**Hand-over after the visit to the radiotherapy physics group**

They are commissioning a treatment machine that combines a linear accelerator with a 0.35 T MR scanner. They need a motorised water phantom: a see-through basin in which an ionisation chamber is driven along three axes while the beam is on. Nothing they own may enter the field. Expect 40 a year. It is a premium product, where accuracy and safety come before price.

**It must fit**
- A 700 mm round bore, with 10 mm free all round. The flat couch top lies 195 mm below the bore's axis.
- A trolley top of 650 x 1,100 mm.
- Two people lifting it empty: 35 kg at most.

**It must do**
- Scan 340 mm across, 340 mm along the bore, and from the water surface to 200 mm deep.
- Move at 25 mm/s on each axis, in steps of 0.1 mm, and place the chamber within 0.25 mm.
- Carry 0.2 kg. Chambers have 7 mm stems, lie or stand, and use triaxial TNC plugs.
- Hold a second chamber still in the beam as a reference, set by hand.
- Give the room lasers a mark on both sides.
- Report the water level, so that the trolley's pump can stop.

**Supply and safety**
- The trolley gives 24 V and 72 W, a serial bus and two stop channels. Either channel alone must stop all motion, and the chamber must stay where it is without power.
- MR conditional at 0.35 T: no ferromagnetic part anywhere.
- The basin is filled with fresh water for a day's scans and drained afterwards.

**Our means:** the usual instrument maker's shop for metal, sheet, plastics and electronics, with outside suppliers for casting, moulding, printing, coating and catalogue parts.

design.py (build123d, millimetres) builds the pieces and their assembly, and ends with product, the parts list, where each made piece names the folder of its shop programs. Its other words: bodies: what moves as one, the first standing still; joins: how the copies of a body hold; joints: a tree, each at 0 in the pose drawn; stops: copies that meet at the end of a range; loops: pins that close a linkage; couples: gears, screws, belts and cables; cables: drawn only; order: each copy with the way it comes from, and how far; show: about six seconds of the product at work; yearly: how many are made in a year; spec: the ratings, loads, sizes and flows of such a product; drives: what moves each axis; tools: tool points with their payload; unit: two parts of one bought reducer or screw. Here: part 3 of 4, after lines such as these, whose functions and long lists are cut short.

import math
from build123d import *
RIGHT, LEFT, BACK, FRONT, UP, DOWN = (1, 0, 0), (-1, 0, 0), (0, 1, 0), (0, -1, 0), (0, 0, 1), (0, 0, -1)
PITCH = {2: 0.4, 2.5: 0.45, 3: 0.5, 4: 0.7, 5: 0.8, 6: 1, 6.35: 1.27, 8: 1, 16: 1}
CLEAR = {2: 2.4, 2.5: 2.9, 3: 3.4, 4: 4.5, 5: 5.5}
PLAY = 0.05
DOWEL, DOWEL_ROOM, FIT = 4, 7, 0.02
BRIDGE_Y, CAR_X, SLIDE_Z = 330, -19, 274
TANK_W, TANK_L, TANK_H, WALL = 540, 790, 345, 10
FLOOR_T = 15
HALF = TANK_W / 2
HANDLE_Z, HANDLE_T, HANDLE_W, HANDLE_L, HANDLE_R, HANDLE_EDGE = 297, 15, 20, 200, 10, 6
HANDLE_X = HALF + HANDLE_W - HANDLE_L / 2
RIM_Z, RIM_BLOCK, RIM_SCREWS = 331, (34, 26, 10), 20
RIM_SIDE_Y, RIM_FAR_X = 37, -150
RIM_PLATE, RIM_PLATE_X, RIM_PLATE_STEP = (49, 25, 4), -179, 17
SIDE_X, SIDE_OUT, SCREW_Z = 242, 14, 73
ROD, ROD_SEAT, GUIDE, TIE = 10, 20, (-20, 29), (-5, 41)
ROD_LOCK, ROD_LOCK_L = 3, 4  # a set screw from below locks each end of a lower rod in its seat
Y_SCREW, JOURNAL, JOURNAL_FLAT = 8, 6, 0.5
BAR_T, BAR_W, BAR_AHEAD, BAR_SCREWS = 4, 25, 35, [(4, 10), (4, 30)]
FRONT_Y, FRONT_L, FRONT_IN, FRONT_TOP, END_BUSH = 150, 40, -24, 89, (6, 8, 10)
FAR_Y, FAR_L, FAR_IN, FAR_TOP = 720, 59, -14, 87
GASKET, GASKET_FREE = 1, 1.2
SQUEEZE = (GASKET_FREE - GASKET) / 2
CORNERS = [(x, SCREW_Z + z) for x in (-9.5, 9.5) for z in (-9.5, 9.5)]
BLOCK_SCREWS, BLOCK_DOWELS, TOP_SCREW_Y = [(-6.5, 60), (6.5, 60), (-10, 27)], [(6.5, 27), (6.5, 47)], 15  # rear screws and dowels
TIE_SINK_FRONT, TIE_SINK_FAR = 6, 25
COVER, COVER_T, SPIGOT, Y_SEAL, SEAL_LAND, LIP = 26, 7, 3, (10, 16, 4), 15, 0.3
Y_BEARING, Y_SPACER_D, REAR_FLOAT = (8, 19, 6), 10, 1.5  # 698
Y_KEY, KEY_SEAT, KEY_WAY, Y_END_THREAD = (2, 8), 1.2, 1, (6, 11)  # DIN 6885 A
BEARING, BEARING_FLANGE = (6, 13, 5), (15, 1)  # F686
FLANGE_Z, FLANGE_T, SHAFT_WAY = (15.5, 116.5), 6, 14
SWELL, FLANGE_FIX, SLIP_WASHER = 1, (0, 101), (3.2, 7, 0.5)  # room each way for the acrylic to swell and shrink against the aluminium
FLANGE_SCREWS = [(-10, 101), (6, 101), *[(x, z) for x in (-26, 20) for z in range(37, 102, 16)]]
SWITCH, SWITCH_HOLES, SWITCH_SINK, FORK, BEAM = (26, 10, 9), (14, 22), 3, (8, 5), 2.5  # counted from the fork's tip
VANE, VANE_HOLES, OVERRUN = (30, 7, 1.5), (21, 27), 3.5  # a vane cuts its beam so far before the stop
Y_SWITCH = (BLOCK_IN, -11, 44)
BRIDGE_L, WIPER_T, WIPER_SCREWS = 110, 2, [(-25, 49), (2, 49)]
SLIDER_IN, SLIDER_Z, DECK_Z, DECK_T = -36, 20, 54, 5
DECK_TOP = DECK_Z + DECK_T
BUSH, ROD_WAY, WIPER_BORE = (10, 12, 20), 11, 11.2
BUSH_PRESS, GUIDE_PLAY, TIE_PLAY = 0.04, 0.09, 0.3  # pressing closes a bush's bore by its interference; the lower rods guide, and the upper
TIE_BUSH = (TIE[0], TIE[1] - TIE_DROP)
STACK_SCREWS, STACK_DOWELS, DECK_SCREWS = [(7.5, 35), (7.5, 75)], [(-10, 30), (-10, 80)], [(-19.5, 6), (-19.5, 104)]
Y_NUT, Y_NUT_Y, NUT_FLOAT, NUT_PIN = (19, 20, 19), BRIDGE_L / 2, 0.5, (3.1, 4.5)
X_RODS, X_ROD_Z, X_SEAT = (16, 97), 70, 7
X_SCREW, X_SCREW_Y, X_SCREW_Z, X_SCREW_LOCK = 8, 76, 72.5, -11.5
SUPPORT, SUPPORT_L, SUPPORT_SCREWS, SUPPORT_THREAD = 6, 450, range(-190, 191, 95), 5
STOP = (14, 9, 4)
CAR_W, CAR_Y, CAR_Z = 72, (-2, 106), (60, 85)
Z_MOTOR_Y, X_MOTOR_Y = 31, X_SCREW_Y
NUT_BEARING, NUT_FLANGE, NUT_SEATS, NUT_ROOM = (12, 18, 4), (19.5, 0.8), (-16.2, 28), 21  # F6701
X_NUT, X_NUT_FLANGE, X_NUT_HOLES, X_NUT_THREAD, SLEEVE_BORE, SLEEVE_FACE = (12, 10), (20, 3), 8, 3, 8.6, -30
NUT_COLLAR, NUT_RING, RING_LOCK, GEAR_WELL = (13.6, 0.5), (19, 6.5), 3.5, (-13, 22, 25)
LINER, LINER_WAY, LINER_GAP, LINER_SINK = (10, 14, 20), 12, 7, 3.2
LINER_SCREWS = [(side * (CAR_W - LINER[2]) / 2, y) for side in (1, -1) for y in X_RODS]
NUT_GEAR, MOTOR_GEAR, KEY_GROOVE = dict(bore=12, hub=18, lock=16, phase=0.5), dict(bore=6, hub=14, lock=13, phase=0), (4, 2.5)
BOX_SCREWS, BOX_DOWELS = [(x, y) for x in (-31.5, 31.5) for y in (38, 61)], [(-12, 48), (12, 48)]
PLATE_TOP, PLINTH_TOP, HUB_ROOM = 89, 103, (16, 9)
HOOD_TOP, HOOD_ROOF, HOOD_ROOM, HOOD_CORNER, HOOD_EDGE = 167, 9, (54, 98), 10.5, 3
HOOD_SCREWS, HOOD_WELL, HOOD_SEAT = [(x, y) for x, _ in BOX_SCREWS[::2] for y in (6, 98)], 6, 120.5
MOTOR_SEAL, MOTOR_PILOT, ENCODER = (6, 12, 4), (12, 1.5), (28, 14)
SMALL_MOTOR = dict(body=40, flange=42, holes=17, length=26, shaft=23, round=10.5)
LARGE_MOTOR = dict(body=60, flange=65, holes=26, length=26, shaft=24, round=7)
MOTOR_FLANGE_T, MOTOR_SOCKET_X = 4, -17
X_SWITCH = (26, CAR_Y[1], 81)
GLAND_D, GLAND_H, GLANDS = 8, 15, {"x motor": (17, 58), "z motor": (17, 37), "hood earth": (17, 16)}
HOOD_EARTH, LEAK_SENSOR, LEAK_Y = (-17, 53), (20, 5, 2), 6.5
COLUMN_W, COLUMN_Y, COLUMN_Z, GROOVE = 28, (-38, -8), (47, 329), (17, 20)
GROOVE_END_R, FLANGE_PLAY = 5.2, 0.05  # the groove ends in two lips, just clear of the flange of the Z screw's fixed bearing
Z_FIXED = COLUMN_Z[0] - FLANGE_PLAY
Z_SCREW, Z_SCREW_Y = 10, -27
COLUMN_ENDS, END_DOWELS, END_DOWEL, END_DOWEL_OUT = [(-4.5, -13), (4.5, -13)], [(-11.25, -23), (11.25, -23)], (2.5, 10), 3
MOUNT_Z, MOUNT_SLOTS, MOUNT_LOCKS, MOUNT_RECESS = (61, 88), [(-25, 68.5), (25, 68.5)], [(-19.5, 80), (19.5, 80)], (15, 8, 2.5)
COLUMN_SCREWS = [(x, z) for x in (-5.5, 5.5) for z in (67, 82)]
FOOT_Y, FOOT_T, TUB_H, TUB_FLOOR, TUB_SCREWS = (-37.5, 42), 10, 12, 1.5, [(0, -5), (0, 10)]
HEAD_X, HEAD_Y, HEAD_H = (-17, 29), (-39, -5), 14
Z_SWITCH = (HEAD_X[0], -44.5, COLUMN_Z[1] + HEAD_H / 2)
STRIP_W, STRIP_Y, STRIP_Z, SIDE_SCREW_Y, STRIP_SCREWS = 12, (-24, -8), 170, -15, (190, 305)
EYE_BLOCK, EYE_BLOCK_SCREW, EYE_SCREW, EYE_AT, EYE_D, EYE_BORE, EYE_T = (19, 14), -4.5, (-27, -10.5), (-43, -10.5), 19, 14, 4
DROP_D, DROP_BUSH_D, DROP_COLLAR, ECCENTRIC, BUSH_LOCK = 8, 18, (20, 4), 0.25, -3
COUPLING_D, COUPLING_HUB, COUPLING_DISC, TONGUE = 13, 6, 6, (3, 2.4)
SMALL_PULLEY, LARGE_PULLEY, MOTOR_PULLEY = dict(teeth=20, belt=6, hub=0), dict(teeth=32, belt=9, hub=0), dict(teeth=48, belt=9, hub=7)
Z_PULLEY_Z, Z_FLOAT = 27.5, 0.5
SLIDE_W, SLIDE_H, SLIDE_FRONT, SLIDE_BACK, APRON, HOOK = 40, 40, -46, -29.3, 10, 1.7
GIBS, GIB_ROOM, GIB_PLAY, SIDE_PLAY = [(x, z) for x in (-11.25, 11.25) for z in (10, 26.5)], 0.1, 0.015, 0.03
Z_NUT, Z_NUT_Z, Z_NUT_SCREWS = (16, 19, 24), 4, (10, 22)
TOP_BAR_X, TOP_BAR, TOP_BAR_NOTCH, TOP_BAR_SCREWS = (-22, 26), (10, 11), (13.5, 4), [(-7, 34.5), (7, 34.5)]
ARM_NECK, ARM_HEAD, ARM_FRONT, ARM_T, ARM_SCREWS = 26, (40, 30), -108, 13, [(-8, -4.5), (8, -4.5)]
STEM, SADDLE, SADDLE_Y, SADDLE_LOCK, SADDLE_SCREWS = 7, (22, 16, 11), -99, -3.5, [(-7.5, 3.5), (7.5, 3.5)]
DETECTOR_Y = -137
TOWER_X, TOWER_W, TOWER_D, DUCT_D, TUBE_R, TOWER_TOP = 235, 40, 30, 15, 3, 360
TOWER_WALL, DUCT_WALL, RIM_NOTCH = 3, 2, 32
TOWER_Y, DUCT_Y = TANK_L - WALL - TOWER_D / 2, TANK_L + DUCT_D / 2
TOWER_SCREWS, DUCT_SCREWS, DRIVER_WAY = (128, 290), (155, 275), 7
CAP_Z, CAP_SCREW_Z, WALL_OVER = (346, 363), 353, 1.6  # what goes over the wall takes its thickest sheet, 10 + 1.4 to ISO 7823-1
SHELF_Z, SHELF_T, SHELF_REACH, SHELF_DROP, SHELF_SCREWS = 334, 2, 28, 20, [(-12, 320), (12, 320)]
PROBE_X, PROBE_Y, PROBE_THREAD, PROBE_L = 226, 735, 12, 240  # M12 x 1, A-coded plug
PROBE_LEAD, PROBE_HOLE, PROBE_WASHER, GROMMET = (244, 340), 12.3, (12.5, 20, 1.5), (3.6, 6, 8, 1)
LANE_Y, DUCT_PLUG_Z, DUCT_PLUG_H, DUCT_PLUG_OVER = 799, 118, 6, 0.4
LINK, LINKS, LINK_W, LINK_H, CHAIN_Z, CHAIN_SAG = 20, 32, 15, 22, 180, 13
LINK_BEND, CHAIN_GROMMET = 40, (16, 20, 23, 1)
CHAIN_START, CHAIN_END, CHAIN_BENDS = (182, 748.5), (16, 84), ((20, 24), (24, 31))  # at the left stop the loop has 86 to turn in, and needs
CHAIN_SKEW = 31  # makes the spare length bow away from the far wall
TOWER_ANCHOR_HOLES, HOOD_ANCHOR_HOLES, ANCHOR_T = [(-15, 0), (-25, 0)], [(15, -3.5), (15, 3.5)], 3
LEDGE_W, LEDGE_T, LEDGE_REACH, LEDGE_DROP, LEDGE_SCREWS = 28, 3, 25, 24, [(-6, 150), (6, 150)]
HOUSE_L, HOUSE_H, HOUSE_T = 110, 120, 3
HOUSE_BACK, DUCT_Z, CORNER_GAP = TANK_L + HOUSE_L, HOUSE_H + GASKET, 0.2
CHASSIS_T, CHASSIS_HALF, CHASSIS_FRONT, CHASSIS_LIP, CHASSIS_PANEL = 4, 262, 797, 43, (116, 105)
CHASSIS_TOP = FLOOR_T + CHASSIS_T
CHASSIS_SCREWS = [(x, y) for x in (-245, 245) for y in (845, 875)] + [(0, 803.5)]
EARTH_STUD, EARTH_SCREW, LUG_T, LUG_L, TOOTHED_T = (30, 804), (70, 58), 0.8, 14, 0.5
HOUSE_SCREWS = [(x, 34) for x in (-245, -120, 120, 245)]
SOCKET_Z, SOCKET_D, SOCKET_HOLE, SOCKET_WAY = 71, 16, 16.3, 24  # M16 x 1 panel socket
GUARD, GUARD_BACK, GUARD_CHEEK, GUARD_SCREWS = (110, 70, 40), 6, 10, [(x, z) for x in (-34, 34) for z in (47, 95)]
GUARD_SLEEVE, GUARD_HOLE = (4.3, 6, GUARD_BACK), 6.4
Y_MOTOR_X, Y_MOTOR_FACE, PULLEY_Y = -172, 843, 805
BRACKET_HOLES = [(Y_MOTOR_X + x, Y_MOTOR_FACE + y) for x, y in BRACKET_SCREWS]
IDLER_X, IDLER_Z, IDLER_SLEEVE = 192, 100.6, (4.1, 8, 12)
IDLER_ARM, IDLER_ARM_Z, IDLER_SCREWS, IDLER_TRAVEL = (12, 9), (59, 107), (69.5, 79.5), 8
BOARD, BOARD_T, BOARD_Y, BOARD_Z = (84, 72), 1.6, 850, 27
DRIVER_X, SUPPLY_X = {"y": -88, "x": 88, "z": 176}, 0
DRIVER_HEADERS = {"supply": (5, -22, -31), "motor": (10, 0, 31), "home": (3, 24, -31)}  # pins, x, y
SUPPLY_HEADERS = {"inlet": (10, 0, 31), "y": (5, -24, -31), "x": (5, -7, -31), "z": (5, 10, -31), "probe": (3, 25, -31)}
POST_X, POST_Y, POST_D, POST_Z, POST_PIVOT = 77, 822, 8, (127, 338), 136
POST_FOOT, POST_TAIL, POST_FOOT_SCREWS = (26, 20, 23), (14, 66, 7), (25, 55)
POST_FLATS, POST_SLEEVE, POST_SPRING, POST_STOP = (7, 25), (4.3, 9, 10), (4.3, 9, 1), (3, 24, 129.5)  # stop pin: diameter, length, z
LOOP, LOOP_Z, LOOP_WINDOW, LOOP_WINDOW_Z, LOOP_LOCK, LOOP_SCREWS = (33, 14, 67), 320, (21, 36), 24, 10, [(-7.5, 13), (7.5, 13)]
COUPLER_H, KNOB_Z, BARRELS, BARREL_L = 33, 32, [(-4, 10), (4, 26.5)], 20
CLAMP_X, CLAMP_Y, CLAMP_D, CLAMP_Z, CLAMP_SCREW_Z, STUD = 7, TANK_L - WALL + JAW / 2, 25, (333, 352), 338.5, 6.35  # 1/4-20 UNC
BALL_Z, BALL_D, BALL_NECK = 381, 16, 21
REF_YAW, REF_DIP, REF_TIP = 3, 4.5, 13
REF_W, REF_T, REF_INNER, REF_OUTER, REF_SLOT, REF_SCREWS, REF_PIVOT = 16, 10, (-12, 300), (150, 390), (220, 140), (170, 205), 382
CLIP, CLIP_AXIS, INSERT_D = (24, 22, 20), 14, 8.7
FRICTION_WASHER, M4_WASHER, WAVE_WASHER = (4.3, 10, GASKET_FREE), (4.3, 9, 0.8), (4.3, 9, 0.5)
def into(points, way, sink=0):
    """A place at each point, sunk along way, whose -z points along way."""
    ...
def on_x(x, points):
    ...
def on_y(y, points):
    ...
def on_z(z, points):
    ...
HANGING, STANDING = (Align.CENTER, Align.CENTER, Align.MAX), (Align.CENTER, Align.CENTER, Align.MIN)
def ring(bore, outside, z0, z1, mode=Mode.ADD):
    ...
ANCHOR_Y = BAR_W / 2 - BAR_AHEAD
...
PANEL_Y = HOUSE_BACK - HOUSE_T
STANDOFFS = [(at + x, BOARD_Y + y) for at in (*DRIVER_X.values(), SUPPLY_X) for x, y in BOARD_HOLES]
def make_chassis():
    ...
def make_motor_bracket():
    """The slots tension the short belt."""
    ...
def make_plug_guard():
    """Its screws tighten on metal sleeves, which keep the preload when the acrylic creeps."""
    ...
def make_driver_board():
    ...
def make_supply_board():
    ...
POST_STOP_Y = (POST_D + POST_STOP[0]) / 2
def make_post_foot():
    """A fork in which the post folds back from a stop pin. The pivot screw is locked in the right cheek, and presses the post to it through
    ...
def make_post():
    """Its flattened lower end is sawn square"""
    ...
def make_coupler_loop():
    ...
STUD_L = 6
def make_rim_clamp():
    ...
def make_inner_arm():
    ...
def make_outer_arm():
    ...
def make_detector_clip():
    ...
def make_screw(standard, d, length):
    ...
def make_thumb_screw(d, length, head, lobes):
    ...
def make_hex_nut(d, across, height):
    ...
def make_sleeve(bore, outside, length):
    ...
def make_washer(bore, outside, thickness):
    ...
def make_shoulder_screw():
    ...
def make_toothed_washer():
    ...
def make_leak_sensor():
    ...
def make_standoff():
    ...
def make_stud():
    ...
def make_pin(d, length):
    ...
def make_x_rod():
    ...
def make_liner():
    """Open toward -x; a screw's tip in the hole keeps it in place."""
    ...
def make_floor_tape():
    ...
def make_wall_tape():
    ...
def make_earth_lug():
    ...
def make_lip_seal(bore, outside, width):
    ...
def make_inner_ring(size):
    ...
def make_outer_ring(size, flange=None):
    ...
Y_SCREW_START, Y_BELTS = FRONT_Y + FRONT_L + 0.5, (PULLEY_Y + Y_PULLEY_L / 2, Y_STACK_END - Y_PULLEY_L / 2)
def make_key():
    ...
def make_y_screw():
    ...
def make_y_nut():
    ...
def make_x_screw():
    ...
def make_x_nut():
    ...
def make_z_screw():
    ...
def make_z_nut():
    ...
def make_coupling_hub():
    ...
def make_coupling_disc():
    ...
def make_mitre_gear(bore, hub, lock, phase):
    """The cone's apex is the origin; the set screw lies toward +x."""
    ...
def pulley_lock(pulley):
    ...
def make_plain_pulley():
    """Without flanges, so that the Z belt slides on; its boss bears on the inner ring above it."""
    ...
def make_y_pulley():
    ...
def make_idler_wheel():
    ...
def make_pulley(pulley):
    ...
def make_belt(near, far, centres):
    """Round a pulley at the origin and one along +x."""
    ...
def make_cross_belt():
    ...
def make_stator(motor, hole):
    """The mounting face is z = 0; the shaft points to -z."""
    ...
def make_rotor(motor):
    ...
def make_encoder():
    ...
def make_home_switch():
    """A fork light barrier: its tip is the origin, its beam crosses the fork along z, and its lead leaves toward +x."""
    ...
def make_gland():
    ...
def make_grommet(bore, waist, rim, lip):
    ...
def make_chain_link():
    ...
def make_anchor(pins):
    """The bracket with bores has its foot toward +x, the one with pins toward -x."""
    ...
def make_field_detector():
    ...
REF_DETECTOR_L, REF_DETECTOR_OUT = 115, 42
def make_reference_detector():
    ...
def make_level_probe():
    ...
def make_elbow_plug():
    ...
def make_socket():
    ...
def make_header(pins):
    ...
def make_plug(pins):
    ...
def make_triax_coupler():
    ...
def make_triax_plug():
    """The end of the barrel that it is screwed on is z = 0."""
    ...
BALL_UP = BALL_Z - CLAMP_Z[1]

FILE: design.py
def make_ball_socket():
    with BuildPart() as body:
        ring(0, STUD, -STUD_L, 0)
        ring(0, 14, 0, 5)
        ring(0, 26, 5, BALL_UP + 7)
        with Locations((0, 0, BALL_UP)):
            Sphere(BALL_D / 2, mode=Mode.SUBTRACT)
        ring(0, BALL_D - 2, BALL_UP, BALL_UP + 7, Mode.SUBTRACT)
        with Locations(*into([(-27, 0, 18)], RIGHT)):
            Cylinder(1.75, 15, align=HANGING)
        with BuildSketch(Plane.XZ):
            with Locations((-30.5, 18)):
                RectangleRounded(10, 17, 4.5)
        extrude(amount=2.5, both=True)
    return body.part


def make_ball_stud():
    with BuildPart() as stud:
        Sphere(BALL_D / 2)
        ring(0, 6, 0, BALL_NECK)
        ring(0, 25, BALL_NECK - 6, BALL_NECK)
        ring(0, STUD, BALL_NECK, BALL_NECK + 8)
    return stud.part


# Places

def at(point, x_dir=RIGHT, z_dir=UP):
    return Plane(point, x_dir, z_dir).location


def within(frame, places):
    return [frame * place for place in places]


def shifted(points, y):
    return [(p[0], p[1] + y, p[2]) for p in both_sides(points)]


def along_y(x, y, z):
    return at((x, y, z), UP, BACK)


def along_x(x, y, z):
    return at((x, y, z), UP, RIGHT)


def upright(x, y, z=0):
    """A piece that is drawn flat, stood up with its top face to the front."""
    return at((x, y, z), RIGHT, FRONT)


def handed(side, y, thickness):
    """A flat piece of the right side that stands from y backward, turned over for the left."""
    return upright(SIDE_X, y + thickness) if side > 0 else at((-SIDE_X, y, 0), LEFT, BACK)


BRIDGE = Pos(0, BRIDGE_Y, 0)
CAR = Pos(CAR_X, BRIDGE_Y, 0)
SLIDE = CAR * Pos(0, 0, SLIDE_Z)
HEAD = CAR * Pos(0, 0, COLUMN_Z[1])
BALL = Pos(CLAMP_X, CLAMP_Y, BALL_Z) * Rot(0, 0, REF_YAW - 90) * Rot(0, REF_DIP, 0)
REF_ARM = BALL * Pos(0, 0, BALL_NECK)
REF_CLIP = REF_ARM * Pos(REF_PIVOT, REF_W / 2 + GASKET, -REF_T / 2) * Rot(0, REF_TIP, 0)
CLIP_PIVOT = REF_ARM * into([(REF_PIVOT, -REF_W / 2, -REF_T / 2)], BACK)[0]
SIDES = (1, -1)
FAR_BACK = FAR_Y + FAR_L
STEM_Z = -APRON - SADDLE[2] / 2
NUT_AXIS = CAR * along_x(0, X_SCREW_Y, X_SCREW_Z)
Y_MOTOR = along_y(Y_MOTOR_X, Y_MOTOR_FACE, SCREW_Z)
X_MOTOR, Z_MOTOR = (CAR * Pos(0, y, PLINTH_TOP) for y in (X_MOTOR_Y, Z_MOTOR_Y))
Z_ROTOR, MOTOR_GEAR_AT = Z_MOTOR * Rot(0, 0, -90), CAR * Pos(0, X_MOTOR_Y, X_SCREW_Z)
Y_PULLEYS = [along_y(x, y - Y_PULLEY_L / 2, SCREW_Z) for x, y in ((SIDE_X, Y_BELTS[0]), (-SIDE_X, Y_BELTS[0]), (-SIDE_X, Y_BELTS[1]))]
MOTOR_PULLEY_AT = at((Y_MOTOR_X, Y_STACK_END + MOTOR_PULLEY["hub"], SCREW_Z), UP, FRONT)
Y_END_WASHER = (6.4, 12, 1.6)
Z_PULLEYS = [CAR * Pos(0, Z_SCREW_Y, Z_PULLEY_Z - FLANGE_PLAY), CAR * Pos(0, Z_MOTOR_Y, Z_PULLEY_Z)]
COUPLING = CAR * Pos(0, Z_MOTOR_Y, COUPLING_Z)
COUPLING_HUBS = [COUPLING, Z_ROTOR * at((0, 0, COUPLING_TOP - PLINTH_TOP), RIGHT, DOWN)]
Y_BEARINGS = [place for y in Y_BEARING_Y for place in into(shifted([(0, 0, SCREW_Z)], y), BACK)]
BEARINGS = [*within(CAR, into([(0, Z_SCREW_Y, Z_FIXED), (0, Z_MOTOR_Y, DROP_BEARING_Z[1])], DOWN) + into([(0, Z_MOTOR_Y, DROP_BEARING_Z[0])], UP)),
            *within(HEAD, into([(0, Z_SCREW_Y, 0)], UP))]
NUT_BEARINGS = within(CAR, [*into([(NUT_ENDS[1], X_SCREW_Y, X_SCREW_Z)], LEFT), *into([(NUT_ENDS[0], X_SCREW_Y, X_SCREW_Z)], RIGHT)])
GUIDE_BUSHES, TIE_BUSHES = ([*into(shifted(on_y(WIPER_T, [rod]), BRIDGE_Y), BACK), *into(shifted(on_y(BRIDGE_L - WIPER_T, [rod]), BRIDGE_Y), FRONT)] for rod in (GUIDE, TIE_BUSH))
X_NUT_AT, NUT_RING_AT = NUT_AXIS * Pos(0, 0, SLEEVE_FACE), NUT_AXIS * Pos(0, 0, NUT_ENDS[1])
PLATE_BACK = TANK_L + FLANGE_T
IDLER = along_y(IDLER_X, PLATE_BACK + IDLER_ARM[1], IDLER_Z)
EARTHS = [Pos(*EARTH_STUD, CHASSIS_TOP + TOOTHED_T), at((EARTH_SCREW[0], PLATE_BACK + TOOTHED_T, EARTH_SCREW[1]), DOWN, BACK),
          CAR * at((*HOOD_EARTH, HOOD_TOP - HOOD_ROOF - TOOTHED_T), FRONT, DOWN)]
LUGS = [*EARTHS, EARTHS[1] * at((0, 0, LUG_T), FRONT)]
FLANGE_SEATS = into(on_y(PLATE_BACK, [*both_sides(FLANGE_SCREWS), FLANGE_FIX]), FRONT)
HOUSE_SEATS = into(on_y(HOUSE_BACK + TOOTHED_T, HOUSE_SCREWS), FRONT)  # on toothed washers, like the post foot's
POST_FOOT_SEATS = into([(x, HOUSE_BACK + y, HOUSE_H - HOUSE_T - TOOTHED_T) for x, y in POST_HOLES], UP)
GUARD_SEATS = into(on_y(HOUSE_BACK + GUARD_BACK, GUARD_SCREWS), FRONT)
PROBE = Pos(PROBE_X, PROBE_Y, SHELF_Z + PROBE_WASHER[2])
POST_SLEEVE_END = POST_X - POST_FLATS[0] / 2 - POST_SLEEVE[2]
COUPLER = Pos(POST_X, POST_Y, LOOP_Z + LOOP_WINDOW_Z)
TRIAX_PLUGS = within(COUPLER, into(on_y(-BARREL_L, BARRELS), BACK))
KNOB_L, CLIP_SCREW_L = 12, 10
SADDLE_SCREW = SLIDE * into([(-STEM / 2 - CLIP_SCREW_L, SADDLE_Y + SADDLE_LOCK, STEM_Z)], RIGHT)[0]
HOME_SWITCHES = [Pos(SIDE_X, FAR_Y, 0) * at(Y_SWITCH, BACK, LEFT), CAR * at(X_SWITCH, LEFT, BACK), CAR * at(Z_SWITCH, BACK, LEFT)]

VANES = [BRIDGE * Pos(SIDE_X, 0, 0) * at(Y_VANE, FRONT, LEFT), BRIDGE * at(X_VANE, RIGHT, BACK), SLIDE * at(Z_VANE, DOWN, LEFT)]
BOARD_TOP = BOARD_Z + BOARD_T
HEADERS = {(axis, name): (pins, Vector(x0 + x, BOARD_Y + y, BOARD_TOP)) for axis, x0 in DRIVER_X.items() for name, (pins, x, y) in DRIVER_HEADERS.items()}
HEADERS |= {("supply", name): (pins, Vector(SUPPLY_X + x, BOARD_Y + y, BOARD_TOP)) for name, (pins, x, y) in SUPPLY_HEADERS.items()}
HEADER_PLACES = {n: [Location(place) for pins, place in HEADERS.values() if pins == n] for n in (3, 5, 10)}
MOTOR_SOCKETS = [place * at((MOTOR_SOCKET_X, 0, SMALL_MOTOR["length"]), FRONT) for place in (X_MOTOR, Z_MOTOR)]


def chain_pivots(turns):
    """The chain leaves the tower askew, turns through its two bends and sags between its ends."""
    points, heading = [Vector(*CHAIN_START, CHAIN_Z)], math.radians(180 + CHAIN_SKEW)
    for k in range(LINKS):
        heading += sum(turn for turn, (first, last) in zip(turns, CHAIN_BENDS) if first <= k < last)
        share = min((k + 1) / (LINKS - 2), 1)
        z = CHAIN_Z - CHAIN_SAG * math.sin(math.pi * share ** 1.4) ** 2
        run = math.sqrt(LINK ** 2 - (z - points[-1].Z) ** 2)
        points.append(Vector(points[-1].X + run * math.cos(heading), points[-1].Y + run * math.sin(heading), z))
    return points


def hung_chain():
    """The two bends open or close until the last pivot lies in the anchor on the hood."""
    end, turns, nudge = (CAR * Pos(*CHAIN_END, CHAIN_Z)).position, [0.14, 0.14], 1e-6
    for _ in range(12):
        tip = chain_pivots(turns)[-1]
        a = (chain_pivots([turns[0] + nudge, turns[1]])[-1] - tip) / nudge
        b = (chain_pivots([turns[0], turns[1] + nudge])[-1] - tip) / nudge
        turns = [turns[0] + (end - tip).cross(b).Z / a.cross(b).Z, turns[1] + a.cross(end - tip).Z / a.cross(b).Z]
    return chain_pivots(turns)


PIVOTS = hung_chain()
CHAIN = [Plane(a, b - a, (b - a).cross(Vector(UP).cross(b - a))) for a, b in zip(PIVOTS, PIVOTS[1:])]


def set_screw(frame, z, length, flat_at=FLAT_AT):
    return frame * into([(flat_at + length, 0, z)], LEFT)[0]


# Titanium screws: standard, size, length and places. Those on shafts and on what moves have a polyamide locking patch, as liquid lockers craze acrylic;
SCREWS = {
    "Bar screw": ("ISO10642", 4, 12, [p for y in (FRONT_Y, FAR_Y) for p in into(shifted(on_z(FLOOR_T, BAR_SCREWS), y), UP, 0.05)]),
    "Tie screw": ("ISO4762", 5, 25, into(shifted(on_y(TIE_SINK_FRONT, [TIE]), FRONT_Y), BACK) + into(shifted(on_y(FAR_L - TIE_SINK_FAR, [TIE]), FAR_Y), FRONT)),
    "Rod screw": ("ISO4026", ROD_LOCK, ROD_LOCK_L, [p for y, lock in ((FRONT_Y, FRONT_LOCK), (FAR_Y, FAR_LOCK))
                                                    for p in into(shifted(on_z(GUIDE[1] - (ROD - FIT) / 2 - ROD_LOCK_L, [lock]), y), UP)]),
    "Cover screw": ("ISO4762", 3, 16, into(shifted(on_y(-GASKET - COVER_T, CORNERS), FAR_Y), BACK)),
    "Block screw": ("ISO4762", 4, 25, into(shifted(on_y(FLANGE_T, BLOCK_SCREWS), TANK_L), FRONT)),
    "Flange screw": ("ISO4762", 3, 12, [place * Pos(0, 0, SLIP_WASHER[2]) for place in FLANGE_SEATS]),
    "Top screw": ("ISO7380", 3, 4, into(shifted([(0, TOP_SCREW_Y, FAR_TOP)], FAR_Y), DOWN)),
    "Wiper screw": ("ISO7380", 3, 8, into(shifted(on_y(0, WIPER_SCREWS), BRIDGE_Y), BACK) + into(shifted(on_y(BRIDGE_L, WIPER_SCREWS), BRIDGE_Y), FRONT)),
    "Stack screw": ("ISO4762", 4, 40, into(shifted(on_z(SLIDER_Z, STACK_SCREWS), BRIDGE_Y), UP, 7)),
    "Stop screw": ("ISO10642", 3, 16, within(BRIDGE, into(on_z(DECK_TOP + STOP[2], STOP_SCREWS), DOWN, 0.05))),
    "Y nut screw": ("ISO7380", 3, 8, [BRIDGE * into([(side * (SIDE_X + SIDE_OUT), Y_NUT_Y, SCREW_Z)], (-side, 0, 0))[0] for side in SIDES]),
    "X nut screw": ("ISO4762", 2, X_NUT_FLANGE[1] + X_NUT_THREAD, within(X_NUT_AT, into(on_z(-X_NUT_FLANGE[1], X_NUT_SCREWS), UP))),
    "X lock screw": ("ISO4026", 3, 8, into(shifted([(X_SCREW_LOCK, X_SCREW_Y, X_SCREW_Z + X_SCREW / 2 - JOURNAL_FLAT + 8)], BRIDGE_Y), DOWN)),
    "Support screw": ("ISO7380", 3, 16, within(BRIDGE, into(on_z(DECK_Z, SUPPORT_HOLES), UP))),
    "Liner screw": ("ISO4762", 3, 6, within(CAR, into(on_z(CAR_Z[1], LINER_SCREWS), DOWN, LINER_SINK))),
    "Box screw": ("ISO4762", 3, 40, within(CAR, into(on_z(HOOD_SEAT, BOX_SCREWS), DOWN))),
    "Hood screw": ("ISO4762", 3, 35, within(CAR, into(on_z(HOOD_SEAT, HOOD_SCREWS), DOWN))),
    "Motor screw": ("ISO4762", 3, 10, within(CAR, into(on_z(PLINTH_TOP + MOTOR_FLANGE_T, MOTOR_SCREWS), DOWN))),
    "Hub screw": ("ISO4026", 3, 3, [set_screw(NUT_AXIS, NUT_GEAR["lock"], 3, NUT_BEARING[0] / 2 - JOURNAL_FLAT), set_screw(NUT_RING_AT, RING_LOCK, 3, NUT_BEARING[0] / 2),
                                    set_screw(MOTOR_GEAR_AT, MOTOR_GEAR["lock"], 3), *[set_screw(place, pulley_lock(SMALL_PULLEY), 3) for place in Z_PULLEYS],
                                    *[set_screw(place, COUPLING_HUB / 2, 3) for place in COUPLING_HUBS]]),
    "Pulley screw": ("ISO4026", 3, 4, [set_screw(MOTOR_PULLEY_AT, pulley_lock(MOTOR_PULLEY), 4)]),
    "Bush screw": ("ISO4026", 3, 5, [set_screw(CAR * Pos(-ECCENTRIC, Z_MOTOR_Y, COLUMN_Z[0]), BUSH_LOCK, 5, DROP_BUSH_D / 2 - FIT)]),
    "Switch screw": ("ISO4762", 2.5, 10, [place * p for place in HOME_SWITCHES for p in into([(x, 0, SWITCH[2]) for x in SWITCH_HOLES], DOWN, SWITCH_SINK)]),
    "Vane screw": ("ISO7380", 2.5, 6, [place * Pos(x, 0, VANE[2]) for place in VANES for x in VANE_HOLES]),
    "Gib screw": ("ISO4026", 4, 8, within(SLIDE, into(on_y(COLUMN_Y[0] - GIB_PLAY - 8, GIBS), BACK))),
    "Slot screw": ("ISO7380", 4, 10, within(CAR, into(on_y(COLUMN_Y[1], MOUNT_SLOTS), BACK, MOUNT_RECESS[2]))),
    "Mount screw": ("ISO7380", 3, 12, within(CAR, into(on_y(COLUMN_Y[1], MOUNT_LOCKS), BACK))),
    "Column screw": ("ISO10642", 4, 14, within(CAR, into(on_y(CAR_Y[0], COLUMN_SCREWS), FRONT, 0.05))),
    "Foot screw": ("ISO4762", 4, 12, within(CAR, into(on_z(COLUMN_Z[0] - FOOT_T, COLUMN_ENDS), UP, 5))),
    "Head screw": ("ISO4762", 4, 16, within(HEAD, into(on_z(HEAD_H, COLUMN_ENDS), DOWN, 5))),
    "Tub screw": ("ISO10642", 3, 20, within(CAR, into(on_z(COLUMN_Z[0] - FOOT_T - TUB_H, TUB_SCREWS), UP, 0.05))),
    "Strip screw": ("ISO10642", 3, 16, within(CAR, into(on_x(COLUMN_W / 2 + STRIP_W, STRIP_HOLES), LEFT, 0.05))),
    "Eye block screw": ("ISO4762", 3, 20, within(CAR, into(on_x(EYE_BLOCK_X[0], [EYE_HOLE]), RIGHT, 3.5))),
    "Eye screw": ("ISO4762", 3, 10, within(HEAD, into(on_y(STRIP_Y[1] + EYE_T, [EYE_SCREW]), FRONT))),
    "Z nut screw": ("ISO4762", 2.5, 10, within(SLIDE, into([(0, SLIDE_FRONT, z) for z in Z_NUT_SCREWS], BACK, 3))),
    "Top bar screw": ("ISO10642", 3, 14, within(SLIDE, into(on_y(SLIDE_IN, TOP_BAR_SCREWS), FRONT, 0.05))),
    "Arm screw": ("ISO10642", 4, 16, within(SLIDE, into(on_y(SLIDE_IN, ARM_SCREWS), FRONT, 0.05))),
    "Saddle screw": ("ISO7380", 3, 20, within(SLIDE, into(on_z(ARM_TOP, SADDLE_HOLES), DOWN))),
    "Upright screw": ("ISO4026", 4, 16, within(SLIDE, into([UPRIGHT_LOCK], RIGHT))),
    "Tower screw": ("ISO4762", 2.5, 8, into([(TOWER_X, TANK_L - WALL - TOWER_WALL, z) for z in TOWER_SCREWS], BACK)),
    "Duct screw": ("ISO4762", 3, 8, into([(TOWER_X, TANK_L + DUCT_WALL, z) for z in DUCT_SCREWS], FRONT)),
    "Cap screw": ("ISO7380", 3, 5, into([(TOWER_X, CAP_Y[0] - CAP_WALL, CAP_SCREW_Z)], BACK)),
    "Shelf screw": ("ISO7380", 3, 5, into([(TOWER_X + x, CAP_Y[0] - SHELF_T, z) for x, z in SHELF_SCREWS], BACK)),
    "Ledge screw": ("ISO7380", 3, 6, into([(TOWER_X - TOWER_W / 2 - LEDGE_T, TOWER_Y + y, z) for y, z in LEDGE_SCREWS], RIGHT)),
    "Tower anchor screw": ("ISO7380", 3, 6, within(LEDGE, into(on_z(ANCHOR_T, LEDGE_HOLES), DOWN))),
    "Hood anchor screw": ("ISO7380", 3, 8, within(CAR, into(on_z(HOOD_TOP + ANCHOR_T, CAR_ANCHOR_HOLES), DOWN))),
    "Chassis screw": ("ISO4762", 4, 14, into(on_z(CHASSIS_TOP, CHASSIS_SCREWS), DOWN)),
    "Bracket screw": ("ISO4762", 4, 16, into(on_z(CHASSIS_TOP + CHASSIS_T, BRACKET_HOLES), DOWN)),
    "Idler arm screw": ("ISO4762", 4, 14, into([(IDLER_X, PLATE_BACK + IDLER_ARM[1], z) for z in IDLER_SCREWS], FRONT)),
    "Idler screw": ("ISO4762", 4, 20, [IDLER * Pos(0, 0, IDLER_SLEEVE[2])]),
    "Earth screw": ("ISO7380", 4, 8, [LUGS[3] * Pos(0, 0, LUG_T + M4_WASHER[2])]),
    "Hood earth screw": ("ISO7380", 4, 6, [LUGS[2] * Pos(0, 0, LUG_T)]),
    "Y motor screw": ("ISO4762", 4, 8, into(on_y(Y_MOTOR_FACE - CHASSIS_T, motor_holes(LARGE_MOTOR, Y_MOTOR_X, SCREW_Z)), BACK)),
    "Board screw": ("ISO7380", 3, 6, into(on_z(BOARD_TOP, STANDOFFS), DOWN)),
    "Housing screw": ("ISO7380", 4, 8, HOUSE_SEATS),
    "Guard screw": ("ISO7380", 4, 14, [place * Pos(0, 0, M4_WASHER[2]) for place in GUARD_SEATS]),
    "Post foot screw": ("ISO7380", 4, 10, POST_FOOT_SEATS),
    "Post screw": ("ISO4762", 4, 30, into([(POST_SLEEVE_END - POST_SPRING[2], POST_Y, POST_PIVOT)], RIGHT)),
    "Loop face screw": ("ISO7380", 2.5, 6, within(Pos(POST_X, POST_Y, LOOP_Z), into(on_y(-LOOP[1] / 2, LOOP_SCREWS), BACK))),
    "Loop screw": ("ISO4026", 3, 3, into([(POST_X, POST_Y + POST_D / 2 + 3, LOOP_Z + LOOP_LOCK)], FRONT)),
    "Rim block screw": ("ISO4762", 3, 12, into(on_x(HALF + RIM_BLOCK[2], RIM_SIDE_HOLES), LEFT, 4) + into(on_y(TANK_L + RIM_BLOCK[2], RIM_FAR_HOLES), FRONT, 4)),
    "Rim plate screw": ("ISO7380", 3, 10, into(on_y(TANK_L - WALL - RIM_PLATE[2], RIM_PLATE_HOLES), BACK)),
}


def screws(name):
    screw = make_screw(*SCREWS[name][:3])
    return [place * screw for place in SCREWS[name][3]]


def placed(piece, places):
    return [place * piece for place in places]


if __name__ == "__main__":
    handle, rim_block, motor_small = make_handle(), make_rim_block(), make_stator(SMALL_MOTOR, CLEAR[3])
    rotor_small, encoder, knob, thumb = make_rotor(SMALL_MOTOR), make_encoder(), make_thumb_screw(4, KNOB_L, 20, 6), make_thumb_screw(4, 20, 12, 12)
    assembly = Compound(children=[
        Location() * make_floor(),  # Floor-1
        upright(0, WALL) * make_front_wall(),  # Front wall-1
        upright(0, TANK_L) * make_far_wall(),  # Far wall-1
        at((HALF - WALL, 0, 0), BACK, RIGHT) * make_side_wall_right(),  # Side wall right-1
        at((WALL - HALF, 0, 0), FRONT, LEFT) * make_side_wall_left(),  # Side wall left-1
        *placed(handle, [at((HANDLE_X, 0, HANDLE_Z), LEFT), at((-HANDLE_X, 0, HANDLE_Z), LEFT), Pos(-HANDLE_X, TANK_L, HANDLE_Z)]),  # Handle
        Pos(HANDLE_X, TANK_L, HANDLE_Z) * make_duct_handle(),  # Duct handle-1
        *placed(make_side_rail(), [at((side * HALF, TANK_L / 2, HANDLE_Z), (0, -side, 0)) for side in SIDES]),  # Side rail
        *placed(rim_block, [at((HALF, RIM_SIDE_Y, RIM_Z), BACK, RIGHT), at((RIM_FAR_X, TANK_L, RIM_Z), LEFT, BACK)]),  # Rim block
        upright(RIM_PLATE_X, TANK_L - WALL, RIM_Z) * make_rim_plate(),  # Rim plate-1
        *placed(make_cross_bar(), [Pos(0, y, FLOOR_T) for y in (FRONT_Y, FAR_Y)]),  # Cross bar
        Pos(0, FRONT_Y + ANCHOR_Y, FLOOR_T) * make_shoulder_screw(),  # Frame screw-1
        Pos(SIDE_X, FRONT_Y, 0) * make_front_block_right(),  # Front block right-1
        Pos(-SIDE_X, FRONT_Y, 0) * make_front_block_left(),  # Front block left-1
        Pos(SIDE_X, FAR_Y, 0) * make_bearing_block_right(),  # Bearing block right-1
        Pos(-SIDE_X, FAR_Y, 0) * make_bearing_block_left(),  # Bearing block left-1
        *placed(make_seal_cover(), [upright(side * SIDE_X, FAR_Y - GASKET, SCREW_Z) for side in SIDES]),  # Seal cover
        *placed(make_cover_gasket(), [upright(side * SIDE_X, FAR_Y + SQUEEZE, SCREW_Z) for side in SIDES]),  # Cover gasket
        *placed(make_lip_seal(*Y_SEAL), into(shifted([(0, -GASKET - Y_SEAL[2], SCREW_Z)], FAR_Y), BACK)),  # Y seal
        *placed(make_wall_gasket(), [handed(side, FAR_BACK - SQUEEZE, GASKET_FREE) for side in SIDES]),  # Wall gasket
        *placed(make_pin(DOWEL, 24), [along_y(*p) for p in shifted(on_y(-DOWEL_ROOM, BLOCK_DOWELS), FAR_BACK)]),  # Block dowel
        upright(0, TANK_L + FLANGE_T) * make_housing_front(),  # Housing front-1
        *placed(make_washer(*SLIP_WASHER), FLANGE_SEATS),  # Flange washer
        *placed(make_pin(ROD - 0.02, ROD_L - 0.4), [along_y(*p) for p in shifted(on_y(0.2, [GUIDE]), ROD_Y[0])]),  # Y rod
        *placed(make_tie_rod(), [along_y(*p) for p in shifted(on_y(0, [TIE]), ROD_Y[0])]),  # Tie rod
        *placed(make_bumper(), into(shifted(on_y(FRONT_L, [GUIDE]), FRONT_Y), FRONT) + into(shifted(on_y(0, [GUIDE]), FAR_Y), BACK)),  # Bumper
        *placed(make_sleeve(END_BUSH[0] + GUIDE_PLAY + BUSH_PRESS, END_BUSH[1] + BUSH_PRESS, END_BUSH[2]), into(shifted([(0, FRONT_L, SCREW_Z)], FRONT_Y), FRONT)),  # End bush
        *placed(make_y_screw(), [along_y(side * SIDE_X, Y_SCREW_START, SCREW_Z) for side in SIDES]),  # Y screw
        *placed(make_y_nut(), [BRIDGE * at((side * SIDE_X, Y_NUT_Y, SCREW_Z), (side, 0, 0)) for side in SIDES]),  # Y nut
        *placed(make_outer_ring(Y_BEARING), Y_BEARINGS),  # Y bearing outer ring
        *placed(make_inner_ring(Y_BEARING), Y_BEARINGS),  # Y bearing inner ring
        *placed(make_outer_ring(BEARING, BEARING_FLANGE), BEARINGS),  # Bearing outer ring
        *placed(make_inner_ring(BEARING), BEARINGS),  # Bearing inner ring
        *placed(make_bearing_spacer(), [along_y(side * SIDE_X, Y_BEARING_Y[0] + Y_BEARING[2], SCREW_Z) for side in SIDES]),  # Bearing spacer
        *placed(make_pulley_spacer(), [along_y(side * SIDE_X, PULLEY_Y - PULLEY_SPACER_L, SCREW_Z) for side in SIDES]),  # Pulley spacer
        along_y(SIDE_X, PULLEY_Y + Y_PULLEY_L, SCREW_Z) * make_end_spacer(),  # End spacer-1
        *placed(make_key(), [place * Pos(0, 0, Y_PULLEY_L / 2) for place in Y_PULLEYS]),  # Key
        *placed(make_y_pulley(), Y_PULLEYS),  # Y pulley
        *placed(make_washer(*Y_END_WASHER), [along_y(side * SIDE_X, Y_STACK_END, SCREW_Z) for side in SIDES]),  # End washer
        *placed(make_hex_nut(Y_END_THREAD[0], 10, 7), [along_y(side * SIDE_X, Y_STACK_END + Y_END_WASHER[2], SCREW_Z) for side in SIDES]),  # End nut
        MOTOR_PULLEY_AT * make_pulley(MOTOR_PULLEY),  # Motor pulley-1
        upright(0, Y_BELTS[0]) * make_cross_belt(),  # Cross belt-1
        upright(IDLER_X, PLATE_BACK + IDLER_ARM[1]) * make_idler_arm(),  # Idler arm-1
        IDLER * Pos(0, 0, IDLER_SLEEVE[2]) * make_sleeve(*IDLER_SLEEVE),  # Idler sleeve-1
        IDLER * make_idler_wheel(),  # Idler wheel-1
        upright(-SIDE_X, Y_BELTS[1], SCREW_Z) * make_belt(LARGE_PULLEY, MOTOR_PULLEY, SIDE_X + Y_MOTOR_X),  # Motor belt-1
        Y_MOTOR * make_stator(LARGE_MOTOR, 4),  # Y stator-1
        Y_MOTOR * make_rotor(LARGE_MOTOR),  # Y rotor-1
        Y_MOTOR * Pos(0, 0, LARGE_MOTOR["length"]) * make_encoder(),  # Y encoder-1
        Pos(Y_MOTOR_X, Y_MOTOR_FACE, CHASSIS_TOP) * make_motor_bracket(),  # Motor bracket-1
        BRIDGE * Pos(0, 0, DECK_Z) * make_bridge_deck(),  # Bridge deck-1
        *placed(make_slide_block(), [BRIDGE * Pos(SIDE_X, 0, 0), BRIDGE * at((-SIDE_X, BRIDGE_L, 0), LEFT)]),  # Slide block
        *placed(make_wiper_plate(), [handed(side, BRIDGE_Y + y, WIPER_T) for y in (0, BRIDGE_L - WIPER_T) for side in SIDES]),  # Wiper plate
        *placed(make_sleeve(BUSH[0] + GUIDE_PLAY, BUSH[1] + BUSH_PRESS, BUSH[2]), GUIDE_BUSHES),  # Guide bush
        *placed(make_sleeve(BUSH[0] + TIE_PLAY, BUSH[1] + BUSH_PRESS, BUSH[2]), TIE_BUSHES),  # Tie bush
        BRIDGE * Pos(SIDE_X, 0, 0) * make_nut_block_right(),  # Nut block right-1
        BRIDGE * Pos(-SIDE_X, 0, 0) * make_nut_block_left(),  # Nut block left-1
        *placed(make_pin(DOWEL, 16), [BRIDGE * Pos(SIDE_X + x, y, DECK_Z + DECK_T / 2 - 8) for x, y in STACK_DOWELS]),  # Stack dowel
        *placed(make_pin(DOWEL, 10), [BRIDGE * Pos(-SIDE_X - x, y, DECK_Z + 0.5) for x, y in STACK_DOWELS]),  # Deck dowel
        *placed(make_x_stop(), [BRIDGE * at((x, y, DECK_TOP), (side, 0, 0)) for side, (x, y) in zip(SIDES, STOP_SCREWS)]),  # X stop
        *placed(make_x_rod(), [BRIDGE * along_x(0, y, X_ROD_Z) for y in X_RODS]),  # X rod
        *placed(make_rod_support(), [BRIDGE * along_x(0, y, DECK_TOP + SUPPORT / 2) for y in X_RODS]),  # Rod support
        BRIDGE * along_x(0, X_SCREW_Y, X_SCREW_Z) * make_x_screw(),  # X screw-1
        CAR * make_carriage(),  # Carriage-1
        *placed(make_liner(), [CAR * along_x(x, y, X_ROD_Z) for x, y in LINER_SCREWS]),  # Liner
        NUT_AXIS * make_nut_sleeve(),  # Nut sleeve-1
        X_NUT_AT * make_x_nut(),  # X nut-1
        NUT_RING_AT * make_nut_ring(),  # Nut ring-1
        *placed(make_outer_ring(NUT_BEARING, NUT_FLANGE), NUT_BEARINGS),  # Nut bearing outer ring
        *placed(make_inner_ring(NUT_BEARING), NUT_BEARINGS),  # Nut bearing inner ring
        NUT_AXIS * make_mitre_gear(**NUT_GEAR),  # Nut gear-1
        MOTOR_GEAR_AT * make_mitre_gear(**MOTOR_GEAR),  # Motor gear-1
        *placed(make_pin(DOWEL, 12), [CAR * Pos(x, y, CAR_Z[1] - 6) for x, y in BOX_DOWELS]),  # Box dowel
        CAR * make_motor_plate(),  # Motor plate-1
        *placed(make_lip_seal(*MOTOR_SEAL), within(CAR, into(on_z(PLINTH_TOP - MOTOR_PILOT[1] - MOTOR_SEAL[2], MOTOR_AXES), UP))),  # Motor seal
        *placed(motor_small, [X_MOTOR, Z_MOTOR]),  # Stator
        *placed(rotor_small, [X_MOTOR, Z_ROTOR]),  # Rotor
        *placed(encoder, [place * Pos(0, 0, SMALL_MOTOR["length"]) for place in (X_MOTOR, Z_MOTOR)]),  # Encoder
        *placed(make_header(10), MOTOR_SOCKETS),  # Motor socket
        *placed(make_plug(10), MOTOR_SOCKETS),  # Motor plug
        CAR * Pos(0, LEAK_Y, PLINTH_TOP) * make_leak_sensor(),  # Leak sensor-1
        CAR * Pos(0, 0, PLATE_TOP - SQUEEZE) * make_hood_gasket(),  # Hood gasket-1

        CAR * make_motor_hood(),  # Motor hood-1
        *placed(make_gland(), within(CAR, into(on_z(HOOD_TOP, GLANDS.values()), DOWN))),  # Gland
        *placed(make_home_switch(), HOME_SWITCHES),  # Home switch
        *placed(make_vane(), VANES),  # Vane
        CAR * Pos(0, 0, COLUMN_Z[0]) * make_column(),  # Column-1
        *placed(make_pin(*END_DOWEL), [CAR * Pos(x, y, z) for z in (COLUMN_Z[0] - END_DOWEL_OUT, COLUMN_Z[1] + END_DOWEL_OUT - END_DOWEL[1]) for x, y in END_DOWELS]),  # Column dowel
        CAR * make_column_mount(),  # Column mount-1
        CAR * Pos(0, 0, COLUMN_Z[0]) * make_column_foot(),  # Column foot-1
        CAR * Pos(0, 0, COLUMN_Z[0] - FOOT_T - TUB_H) * make_belt_tub(),  # Belt tub-1
        HEAD * make_column_head(),  # Column head-1
        CAR * Pos(COLUMN_W / 2, 0, STRIP_Z) * make_cable_strip(),  # Cable strip-1
        HEAD * make_eye_block(),  # Eye block-1
        HEAD * upright(EYE_AT[0], STRIP_Y[1] + EYE_T, EYE_AT[1]) * make_cable_eye(),  # Cable eye-1
        CAR * Pos(0, Z_MOTOR_Y, COLUMN_Z[0]) * make_drop_bush(),  # Drop bush-1
        Z_PULLEYS[1] * make_drop_shaft(),  # Drop shaft-1
        *placed(make_coupling_hub(), COUPLING_HUBS),  # Coupling hub
        COUPLING * Pos(0, 0, COUPLING_HUB) * make_coupling_disc(),  # Coupling disc-1
        Z_PULLEYS[0] * make_pulley(SMALL_PULLEY),  # Z pulley-1
        Z_PULLEYS[1] * make_plain_pulley(),  # Plain pulley-1
        *placed(make_z_spacer(), [Z_PULLEYS[0] * Pos(0, 0, Z_PULLEY_L), Z_PULLEYS[1] * Pos(0, 0, Z_PULLEY_L + BEARING[2])]),  # Z spacer
        CAR * at((0, Z_SCREW_Y, Z_PULLEY_Z + Z_PULLEY_L / 2), BACK) * make_belt(SMALL_PULLEY, SMALL_PULLEY, Z_MOTOR_Y - Z_SCREW_Y),  # Z belt-1
        CAR * Pos(0, Z_SCREW_Y, Z_FIXED) * make_z_screw(),  # Z screw-1
        SLIDE * make_z_nut(),  # Z nut-1
        SLIDE * make_z_slide(),  # Z slide-1
        SLIDE * make_top_bar(),  # Top bar-1
        SLIDE * make_detector_arm(),  # Detector arm-1
        SLIDE * Pos(0, SADDLE_Y, -APRON) * make_detector_saddle(),  # Detector saddle-1
        SLIDE * along_y(0, DETECTOR_Y - 4, STEM_Z) * make_field_detector(),  # Field detector-1
        Pos(TOWER_X, TOWER_Y, 0) * make_tower(),  # Tower-1
        along_y(PROBE_LEAD[0], CAP_Y[0], PROBE_LEAD[1]) * make_grommet(*GROMMET),  # Grommet-1
        along_x(TOWER_X - TOWER_W / 2, TOWER_Y, CHAIN_Z) * make_grommet(*CHAIN_GROMMET),  # Chain grommet-1
        LEDGE * make_chain_ledge(),  # Chain ledge-1
        Pos(TOWER_X, DUCT_Y, 0) * make_duct(),  # Duct-1
        Pos(TOWER_X, DUCT_Y, DUCT_PLUG_Z) * make_duct_plug(),  # Duct plug-1
        Pos(TOWER_X, DUCT_Y, HOUSE_H - SQUEEZE) * make_duct_gasket(),  # Duct gasket-1
        Pos(TOWER_X, sum(CAP_Y) / 2, CAP_Z[0]) * make_tower_cap(),  # Tower cap-1
        Pos(TOWER_X, CAP_Y[0], SHELF_Z) * make_probe_shelf(),  # Probe shelf-1
        PROBE * make_level_probe(),  # Level probe-1
        PROBE * make_sleeve(*PROBE_WASHER),  # Probe washer-1
        Pos(PROBE_X, PROBE_Y, SHELF_Z - SHELF_T - 6) * make_hex_nut(PROBE_THREAD, 18, 6),  # Probe nut-1
        PROBE * make_elbow_plug(),  # Elbow plug-1
        TOWER_ANCHOR * make_anchor(pins=True),  # Tower anchor-1
        CAR * Pos(*CHAIN_END, CHAIN_Z) * make_anchor(pins=False),  # Hood anchor-1
        *placed(make_chain_link(), [plane.location for plane in CHAIN]),  # Chain link
        Pos(0, PANEL_Y, FLOOR_T) * make_chassis(),  # Chassis-1
        Pos(*EARTH_STUD, FLOOR_T) * make_stud(),  # Earth stud-1
        *placed(make_toothed_washer(), EARTHS + HOUSE_SEATS + POST_FOOT_SEATS),  # Toothed washer
        *placed(make_earth_lug(), LUGS),  # Earth lug
        LUGS[0] * Pos(0, 0, LUG_T) * make_hex_nut(4, 7, 3.2),  # Earth nut-1
        LUGS[3] * Pos(0, 0, LUG_T) * make_washer(*M4_WASHER),  # Earth washer-1
        *placed(make_standoff(), [Pos(x, y, FLOOR_T) for x, y in STANDOFFS]),  # Standoff
        *placed(make_driver_board(), [Pos(x, BOARD_Y, BOARD_Z) for x in DRIVER_X.values()]),  # Driver board
        Pos(SUPPLY_X, BOARD_Y, BOARD_Z) * make_supply_board(),  # Supply board-1
        *placed(make_header(3), HEADER_PLACES[3]),  # Header 3 way
        *placed(make_header(5), HEADER_PLACES[5]),  # Header 5 way
        *placed(make_header(10), HEADER_PLACES[10]),  # Header 10 way
        *placed(make_plug(3), HEADER_PLACES[3]),  # Plug 3 way
        *placed(make_plug(5), HEADER_PLACES[5]),  # Plug 5 way
        *placed(make_plug(10), HEADER_PLACES[10]),  # Plug 10 way
        along_y(0, PANEL_Y, SOCKET_Z) * make_socket(),  # Socket-1
        upright(0, PANEL_Y - CHASSIS_T, SOCKET_Z) * make_hex_nut(SOCKET_D, 20, 3),  # Socket nut-1
        Pos(0, HOUSE_BACK, HOUSE_H) * make_housing(),  # Housing-1
        Location() * make_floor_tape(),  # Floor tape-1
        Location() * make_wall_tape(),  # Wall tape-1
        at((0, HOUSE_BACK, SOCKET_Z), LEFT, BACK) * make_plug_guard(),  # Plug guard-1
        *placed(make_sleeve(*GUARD_SLEEVE), GUARD_SEATS),  # Guard sleeve
        *placed(make_washer(*M4_WASHER), GUARD_SEATS),  # Guard washer
        Pos(POST_X, POST_Y, HOUSE_H) * make_post_foot(),  # Post foot-1
        Pos(POST_X, POST_Y, POST_Z[0]) * make_post(),  # Post-1
        along_x(POST_X + POST_FOOT[0] / 2, POST_Y, POST_PIVOT) * make_hex_nut(4, 7, 2),  # Post nut-1
        along_x(POST_X - POST_FLATS[0] / 2, POST_Y, POST_PIVOT) * make_sleeve(*POST_SLEEVE),  # Post sleeve-1
        along_x(POST_SLEEVE_END, POST_Y, POST_PIVOT) * make_sleeve(*POST_SPRING),  # Post spring-1
        along_x(POST_X - POST_STOP[1] / 2, POST_Y + POST_STOP_Y, POST_STOP[2]) * make_pin(*POST_STOP[:2]),  # Post stop-1
        Pos(POST_X, POST_Y, LOOP_Z) * make_coupler_loop(),  # Coupler loop-1
        COUPLER * make_triax_coupler(),  # Triax coupler-1
        *placed(make_triax_plug(), TRIAX_PLUGS),  # Triax plug
        *placed(knob, into([(POST_X + LOOP_WINDOW[0] / 2 - PLAY + KNOB_L, POST_Y, LOOP_Z + KNOB_Z)], LEFT) + into([(CLAMP_X, TANK_L + KNOB_L, CLAMP_SCREW_Z)], FRONT)),  # Knob
        Pos(CLAMP_X, CLAMP_Y, CLAMP_Z[0]) * make_rim_clamp(),  # Rim clamp-1
        Pos(CLAMP_X, CLAMP_Y, CLAMP_Z[1]) * make_ball_socket(),  # Ball socket-1
        BALL * make_ball_stud(),  # Ball stud-1
        REF_ARM * make_inner_arm(),  # Inner arm-1
        REF_ARM * Pos(0, 0, REF_T) * make_sleeve(STUD, INSERT_D, REF_T),  # Arm insert-1
        REF_ARM * make_outer_arm(),  # Outer arm-1
        *placed(thumb, within(REF_ARM, into([(x, 0, REF_T) for x in REF_SCREWS], DOWN))),  # Thumb screw
        CLIP_PIVOT * Pos(0, 0, M4_WASHER[2] + WAVE_WASHER[2]) * make_thumb_screw(4, 25, 12, 12),  # Pivot screw-1
        CLIP_PIVOT * Pos(0, 0, M4_WASHER[2]) * make_washer(*WAVE_WASHER),  # Wave washer-1
        CLIP_PIVOT * make_washer(*M4_WASHER),  # Pivot washer-1
        CLIP_PIVOT * Pos(0, 0, SQUEEZE - REF_W) * make_sleeve(*FRICTION_WASHER),  # Friction washer-1
        REF_CLIP * make_detector_clip(),  # Detector clip-1
        *placed(make_thumb_screw(3, CLIP_SCREW_L, 10, 12), [REF_CLIP * Pos(0, CLIP_AXIS, STEM / 2 + CLIP_SCREW_L), SADDLE_SCREW]),  # Clip screw
        REF_CLIP * at((REF_DETECTOR_OUT, CLIP_AXIS, 0), UP, LEFT) * make_reference_detector(),  # Reference detector-1
        *screws("Bar screw"),  # Bar screw
        *screws("Tie screw"),  # Tie screw
        *screws("Rod screw"),  # Rod screw
        *screws("Cover screw"),  # Cover screw
        *screws("Block screw"),  # Block screw
        *screws("Flange screw"),  # Flange screw
        *screws("Top screw"),  # Top screw
        *screws("Wiper screw"),  # Wiper screw
        *screws("Stack screw"),  # Stack screw
        *screws("Stop screw"),  # Stop screw
        *screws("Y nut screw"),  # Y nut screw
        *screws("X nut screw"),  # X nut screw
        *screws("X lock screw"),  # X lock screw
        *screws("Support screw"),  # Support screw
        *screws("Liner screw"),  # Liner screw
        *screws("Box screw"),  # Box screw
        *screws("Hood screw"),  # Hood screw
        *screws("Motor screw"),  # Motor screw
        *screws("Hub screw"),  # Hub screw
        *screws("Pulley screw"),  # Pulley screw
        *screws("Bush screw"),  # Bush screw
        *screws("Switch screw"),  # Switch screw
        *screws("Vane screw"),  # Vane screw
        *screws("Gib screw"),  # Gib screw
        *screws("Slot screw"),  # Slot screw
        *screws("Mount screw"),  # Mount screw
        *screws("Column screw"),  # Column screw
        *screws("Foot screw"),  # Foot screw
        *screws("Head screw"),  # Head screw
        *screws("Tub screw"),  # Tub screw
        *screws("Strip screw"),  # Strip screw
        *screws("Eye block screw"),  # Eye block screw
        *screws("Eye screw"),  # Eye screw
        *screws("Z nut screw"),  # Z nut screw
        *screws("Top bar screw"),  # Top bar screw
        *screws("Arm screw"),  # Arm screw
        *screws("Saddle screw"),  # Saddle screw
        *screws("Upright screw"),  # Upright screw
        *screws("Tower screw"),  # Tower screw
        *screws("Duct screw"),  # Duct screw
        *screws("Ledge screw"),  # Ledge screw
        *screws("Cap screw"),  # Cap screw
        *screws("Shelf screw"),  # Shelf screw
        *screws("Tower anchor screw"),  # Tower anchor screw
        *screws("Hood anchor screw"),  # Hood anchor screw
        *screws("Chassis screw"),  # Chassis screw
        *screws("Bracket screw"),  # Bracket screw
        *screws("Idler arm screw"),  # Idler arm screw
        *screws("Idler screw"),  # Idler screw
        *screws("Earth screw"),  # Earth screw
        *screws("Hood earth screw"),  # Hood earth screw
        *screws("Y motor screw"),  # Y motor screw
        *screws("Board screw"),  # Board screw
        *screws("Housing screw"),  # Housing screw
        *screws("Guard screw"),  # Guard screw
        *screws("Post foot screw"),  # Post foot screw
        *screws("Post screw"),  # Post screw
        *screws("Loop screw"),  # Loop screw
        *screws("Loop face screw"),  # Loop face screw
        *screws("Rim block screw"),  # Rim block screw
        *screws("Rim plate screw"),  # Rim plate screw
    ])


# The product

def copies(name, *numbers):
    """The copies with these numbers; all of a screw's, if none is given."""
    return [f"{name}-{n}" for n in numbers or range(1, len(SCREWS[name][3]) + 1)]


def first(name, count):
    return copies(name, *range(1, count + 1))


def made(material, finish, *names):
    return {name: {"folder": name.lower().replace(" ", "_"), "material": material, "finish": finish} for name in names}


def bought(what, material, finish, grams, *threads):
    return {"bought": what, "material": material, "finish": finish, "grams": grams, **({"threads": list(threads)} if threads else {})}


def thread(male, d, start, end, pitch=None):
    return {"male": male, "d": d, "pitch": pitch or PITCH[d], "from": start, "to": end}


def pulley_thread(pulley, rim):
    return thread(False, 3, (rim, 0, pulley_lock(pulley)), (JOURNAL / 2, 0, pulley_lock(pulley)))


def gear_thread(bore, hub, lock, phase):
    return thread(False, 3, (hub / 2, 0, lock), (bore / 2, 0, lock))


ALUMINIUM, SHEET, ACETAL, TITANIUM = "aluminium 6061-T6", "aluminium 5052-H32", "acetal (POM)", "titanium grade 2"
GREY, BLACK, PEEK = "#c3c7c9 anodised aluminium", "black plastic", "#c9bc98 plastic"
Y_SET = "lead screw 8 x 12, whirled, hard-anodised aluminium, with plain seal land, keyed and threaded end and preloaded polymer block nut"
X_SET = "lead screw 8 x 12, hard-anodised aluminium, with preloaded polymer flange nut"
Z_SET = "lead screw 10 x 25, 8 starts, hard-anodised aluminium, with machined ends and preloaded polymer block nut"
LARGE_USM = "ultrasonic motor 60 mm, non-magnetic, 0.5 N m at 100 rpm, 1 N m peak, 150 rpm at most, 130 V, 41 kHz, 9 nF, with optical encoder of 1000 lines and index"
SMALL_USM = "ultrasonic motor 40 mm, non-magnetic, 0.1 N m at 150 rpm, 0.2 N m peak, 130 V, 50 kHz, 4 nF, with optical encoder of 1000 lines and index, and keyed socket"
F686, F6701 = "zirconia ball bearing F686, 6 x 13 x 5, flanged", "zirconia ball bearing F6701, 12 x 18 x 4, flanged"
B698, OLDHAM = "zirconia ball bearing 698, 8 x 19 x 6", "Oldham coupling 13 x 18, bores 6, aluminium hubs and acetal disc, 0.5 N m, for 0.8 mm and 3 degrees of offset"
IDLER_UNIT = "toothed idler 2GT, 32 teeth, 9 wide, bore 4, on zirconia bearings"
BALL_HEAD = "mini ball head, 1/4-20, aluminium, with wing clamp"

PIECES = {
    **made("acrylic", "clear", "Floor", "Front wall", "Far wall", "Side wall right", "Side wall left", "Handle", "Duct handle", "Side rail",
           "Plug guard", "Inner arm", "Outer arm", "Detector clip"),
    **made(ALUMINIUM, GREY, "Rim block", "Rim plate", "Front block right", "Front block left", "Bearing block right", "Bearing block left", "Seal cover", "Housing front",
           "Idler arm", "Rod support", "Nut ring", "Z spacer", "Bearing spacer", "End spacer", "Drop bush",
           "Bridge deck", "Slide block", "Wiper plate", "Nut block right", "Nut block left", "Carriage", "Motor plate", "Motor hood", "Column", "Column mount", "Column foot",
           "Belt tub", "Column head", "Eye block", "Post foot", "Coupler loop", "Pulley spacer", "Tower cap"),
    **made("aluminium 7075-T6", GREY, "Post"),
    **made("aluminium 6063-T6", GREY, "Tower", "Duct"),
    **made(ALUMINIUM, "#161616 anodised aluminium", "Rim clamp"),
    **made(ALUMINIUM, "#3a3f44 anodised aluminium", "Cross bar"),
    **made(SHEET, GREY, "Probe shelf", "Chain ledge", "Chassis", "Motor bracket"),
    **made(SHEET, "#161616 anodised aluminium", "Vane"),
    **made(SHEET, "white paint", "Housing"),
    **made(TITANIUM, "titanium", "Drop shaft", "Nut sleeve"),
    **made(ACETAL, BLACK, "Bumper", "X stop", "Cable strip", "Cable eye"),
    **made(ACETAL, "#dcdfe0 plastic", "Z slide"),
    **made(ACETAL, PEEK, "Top bar", "Detector arm", "Detector saddle"),  # PEEK
    **made("rubber EPDM", "black rubber", "Cover gasket", "Wall gasket", "Hood gasket", "Duct gasket", "Duct plug"),
    **made("FR4", "green plastic", "Driver board", "Supply board"),
    **{name: {"bought": f"{standard} M{d}x{length}", "material": TITANIUM, "finish": "titanium"} for name, (standard, d, length, _) in SCREWS.items()},
    "Gib screw": {"bought": "ISO4026 M4x8", "material": ACETAL, "finish": "#dcdfe0 plastic"},
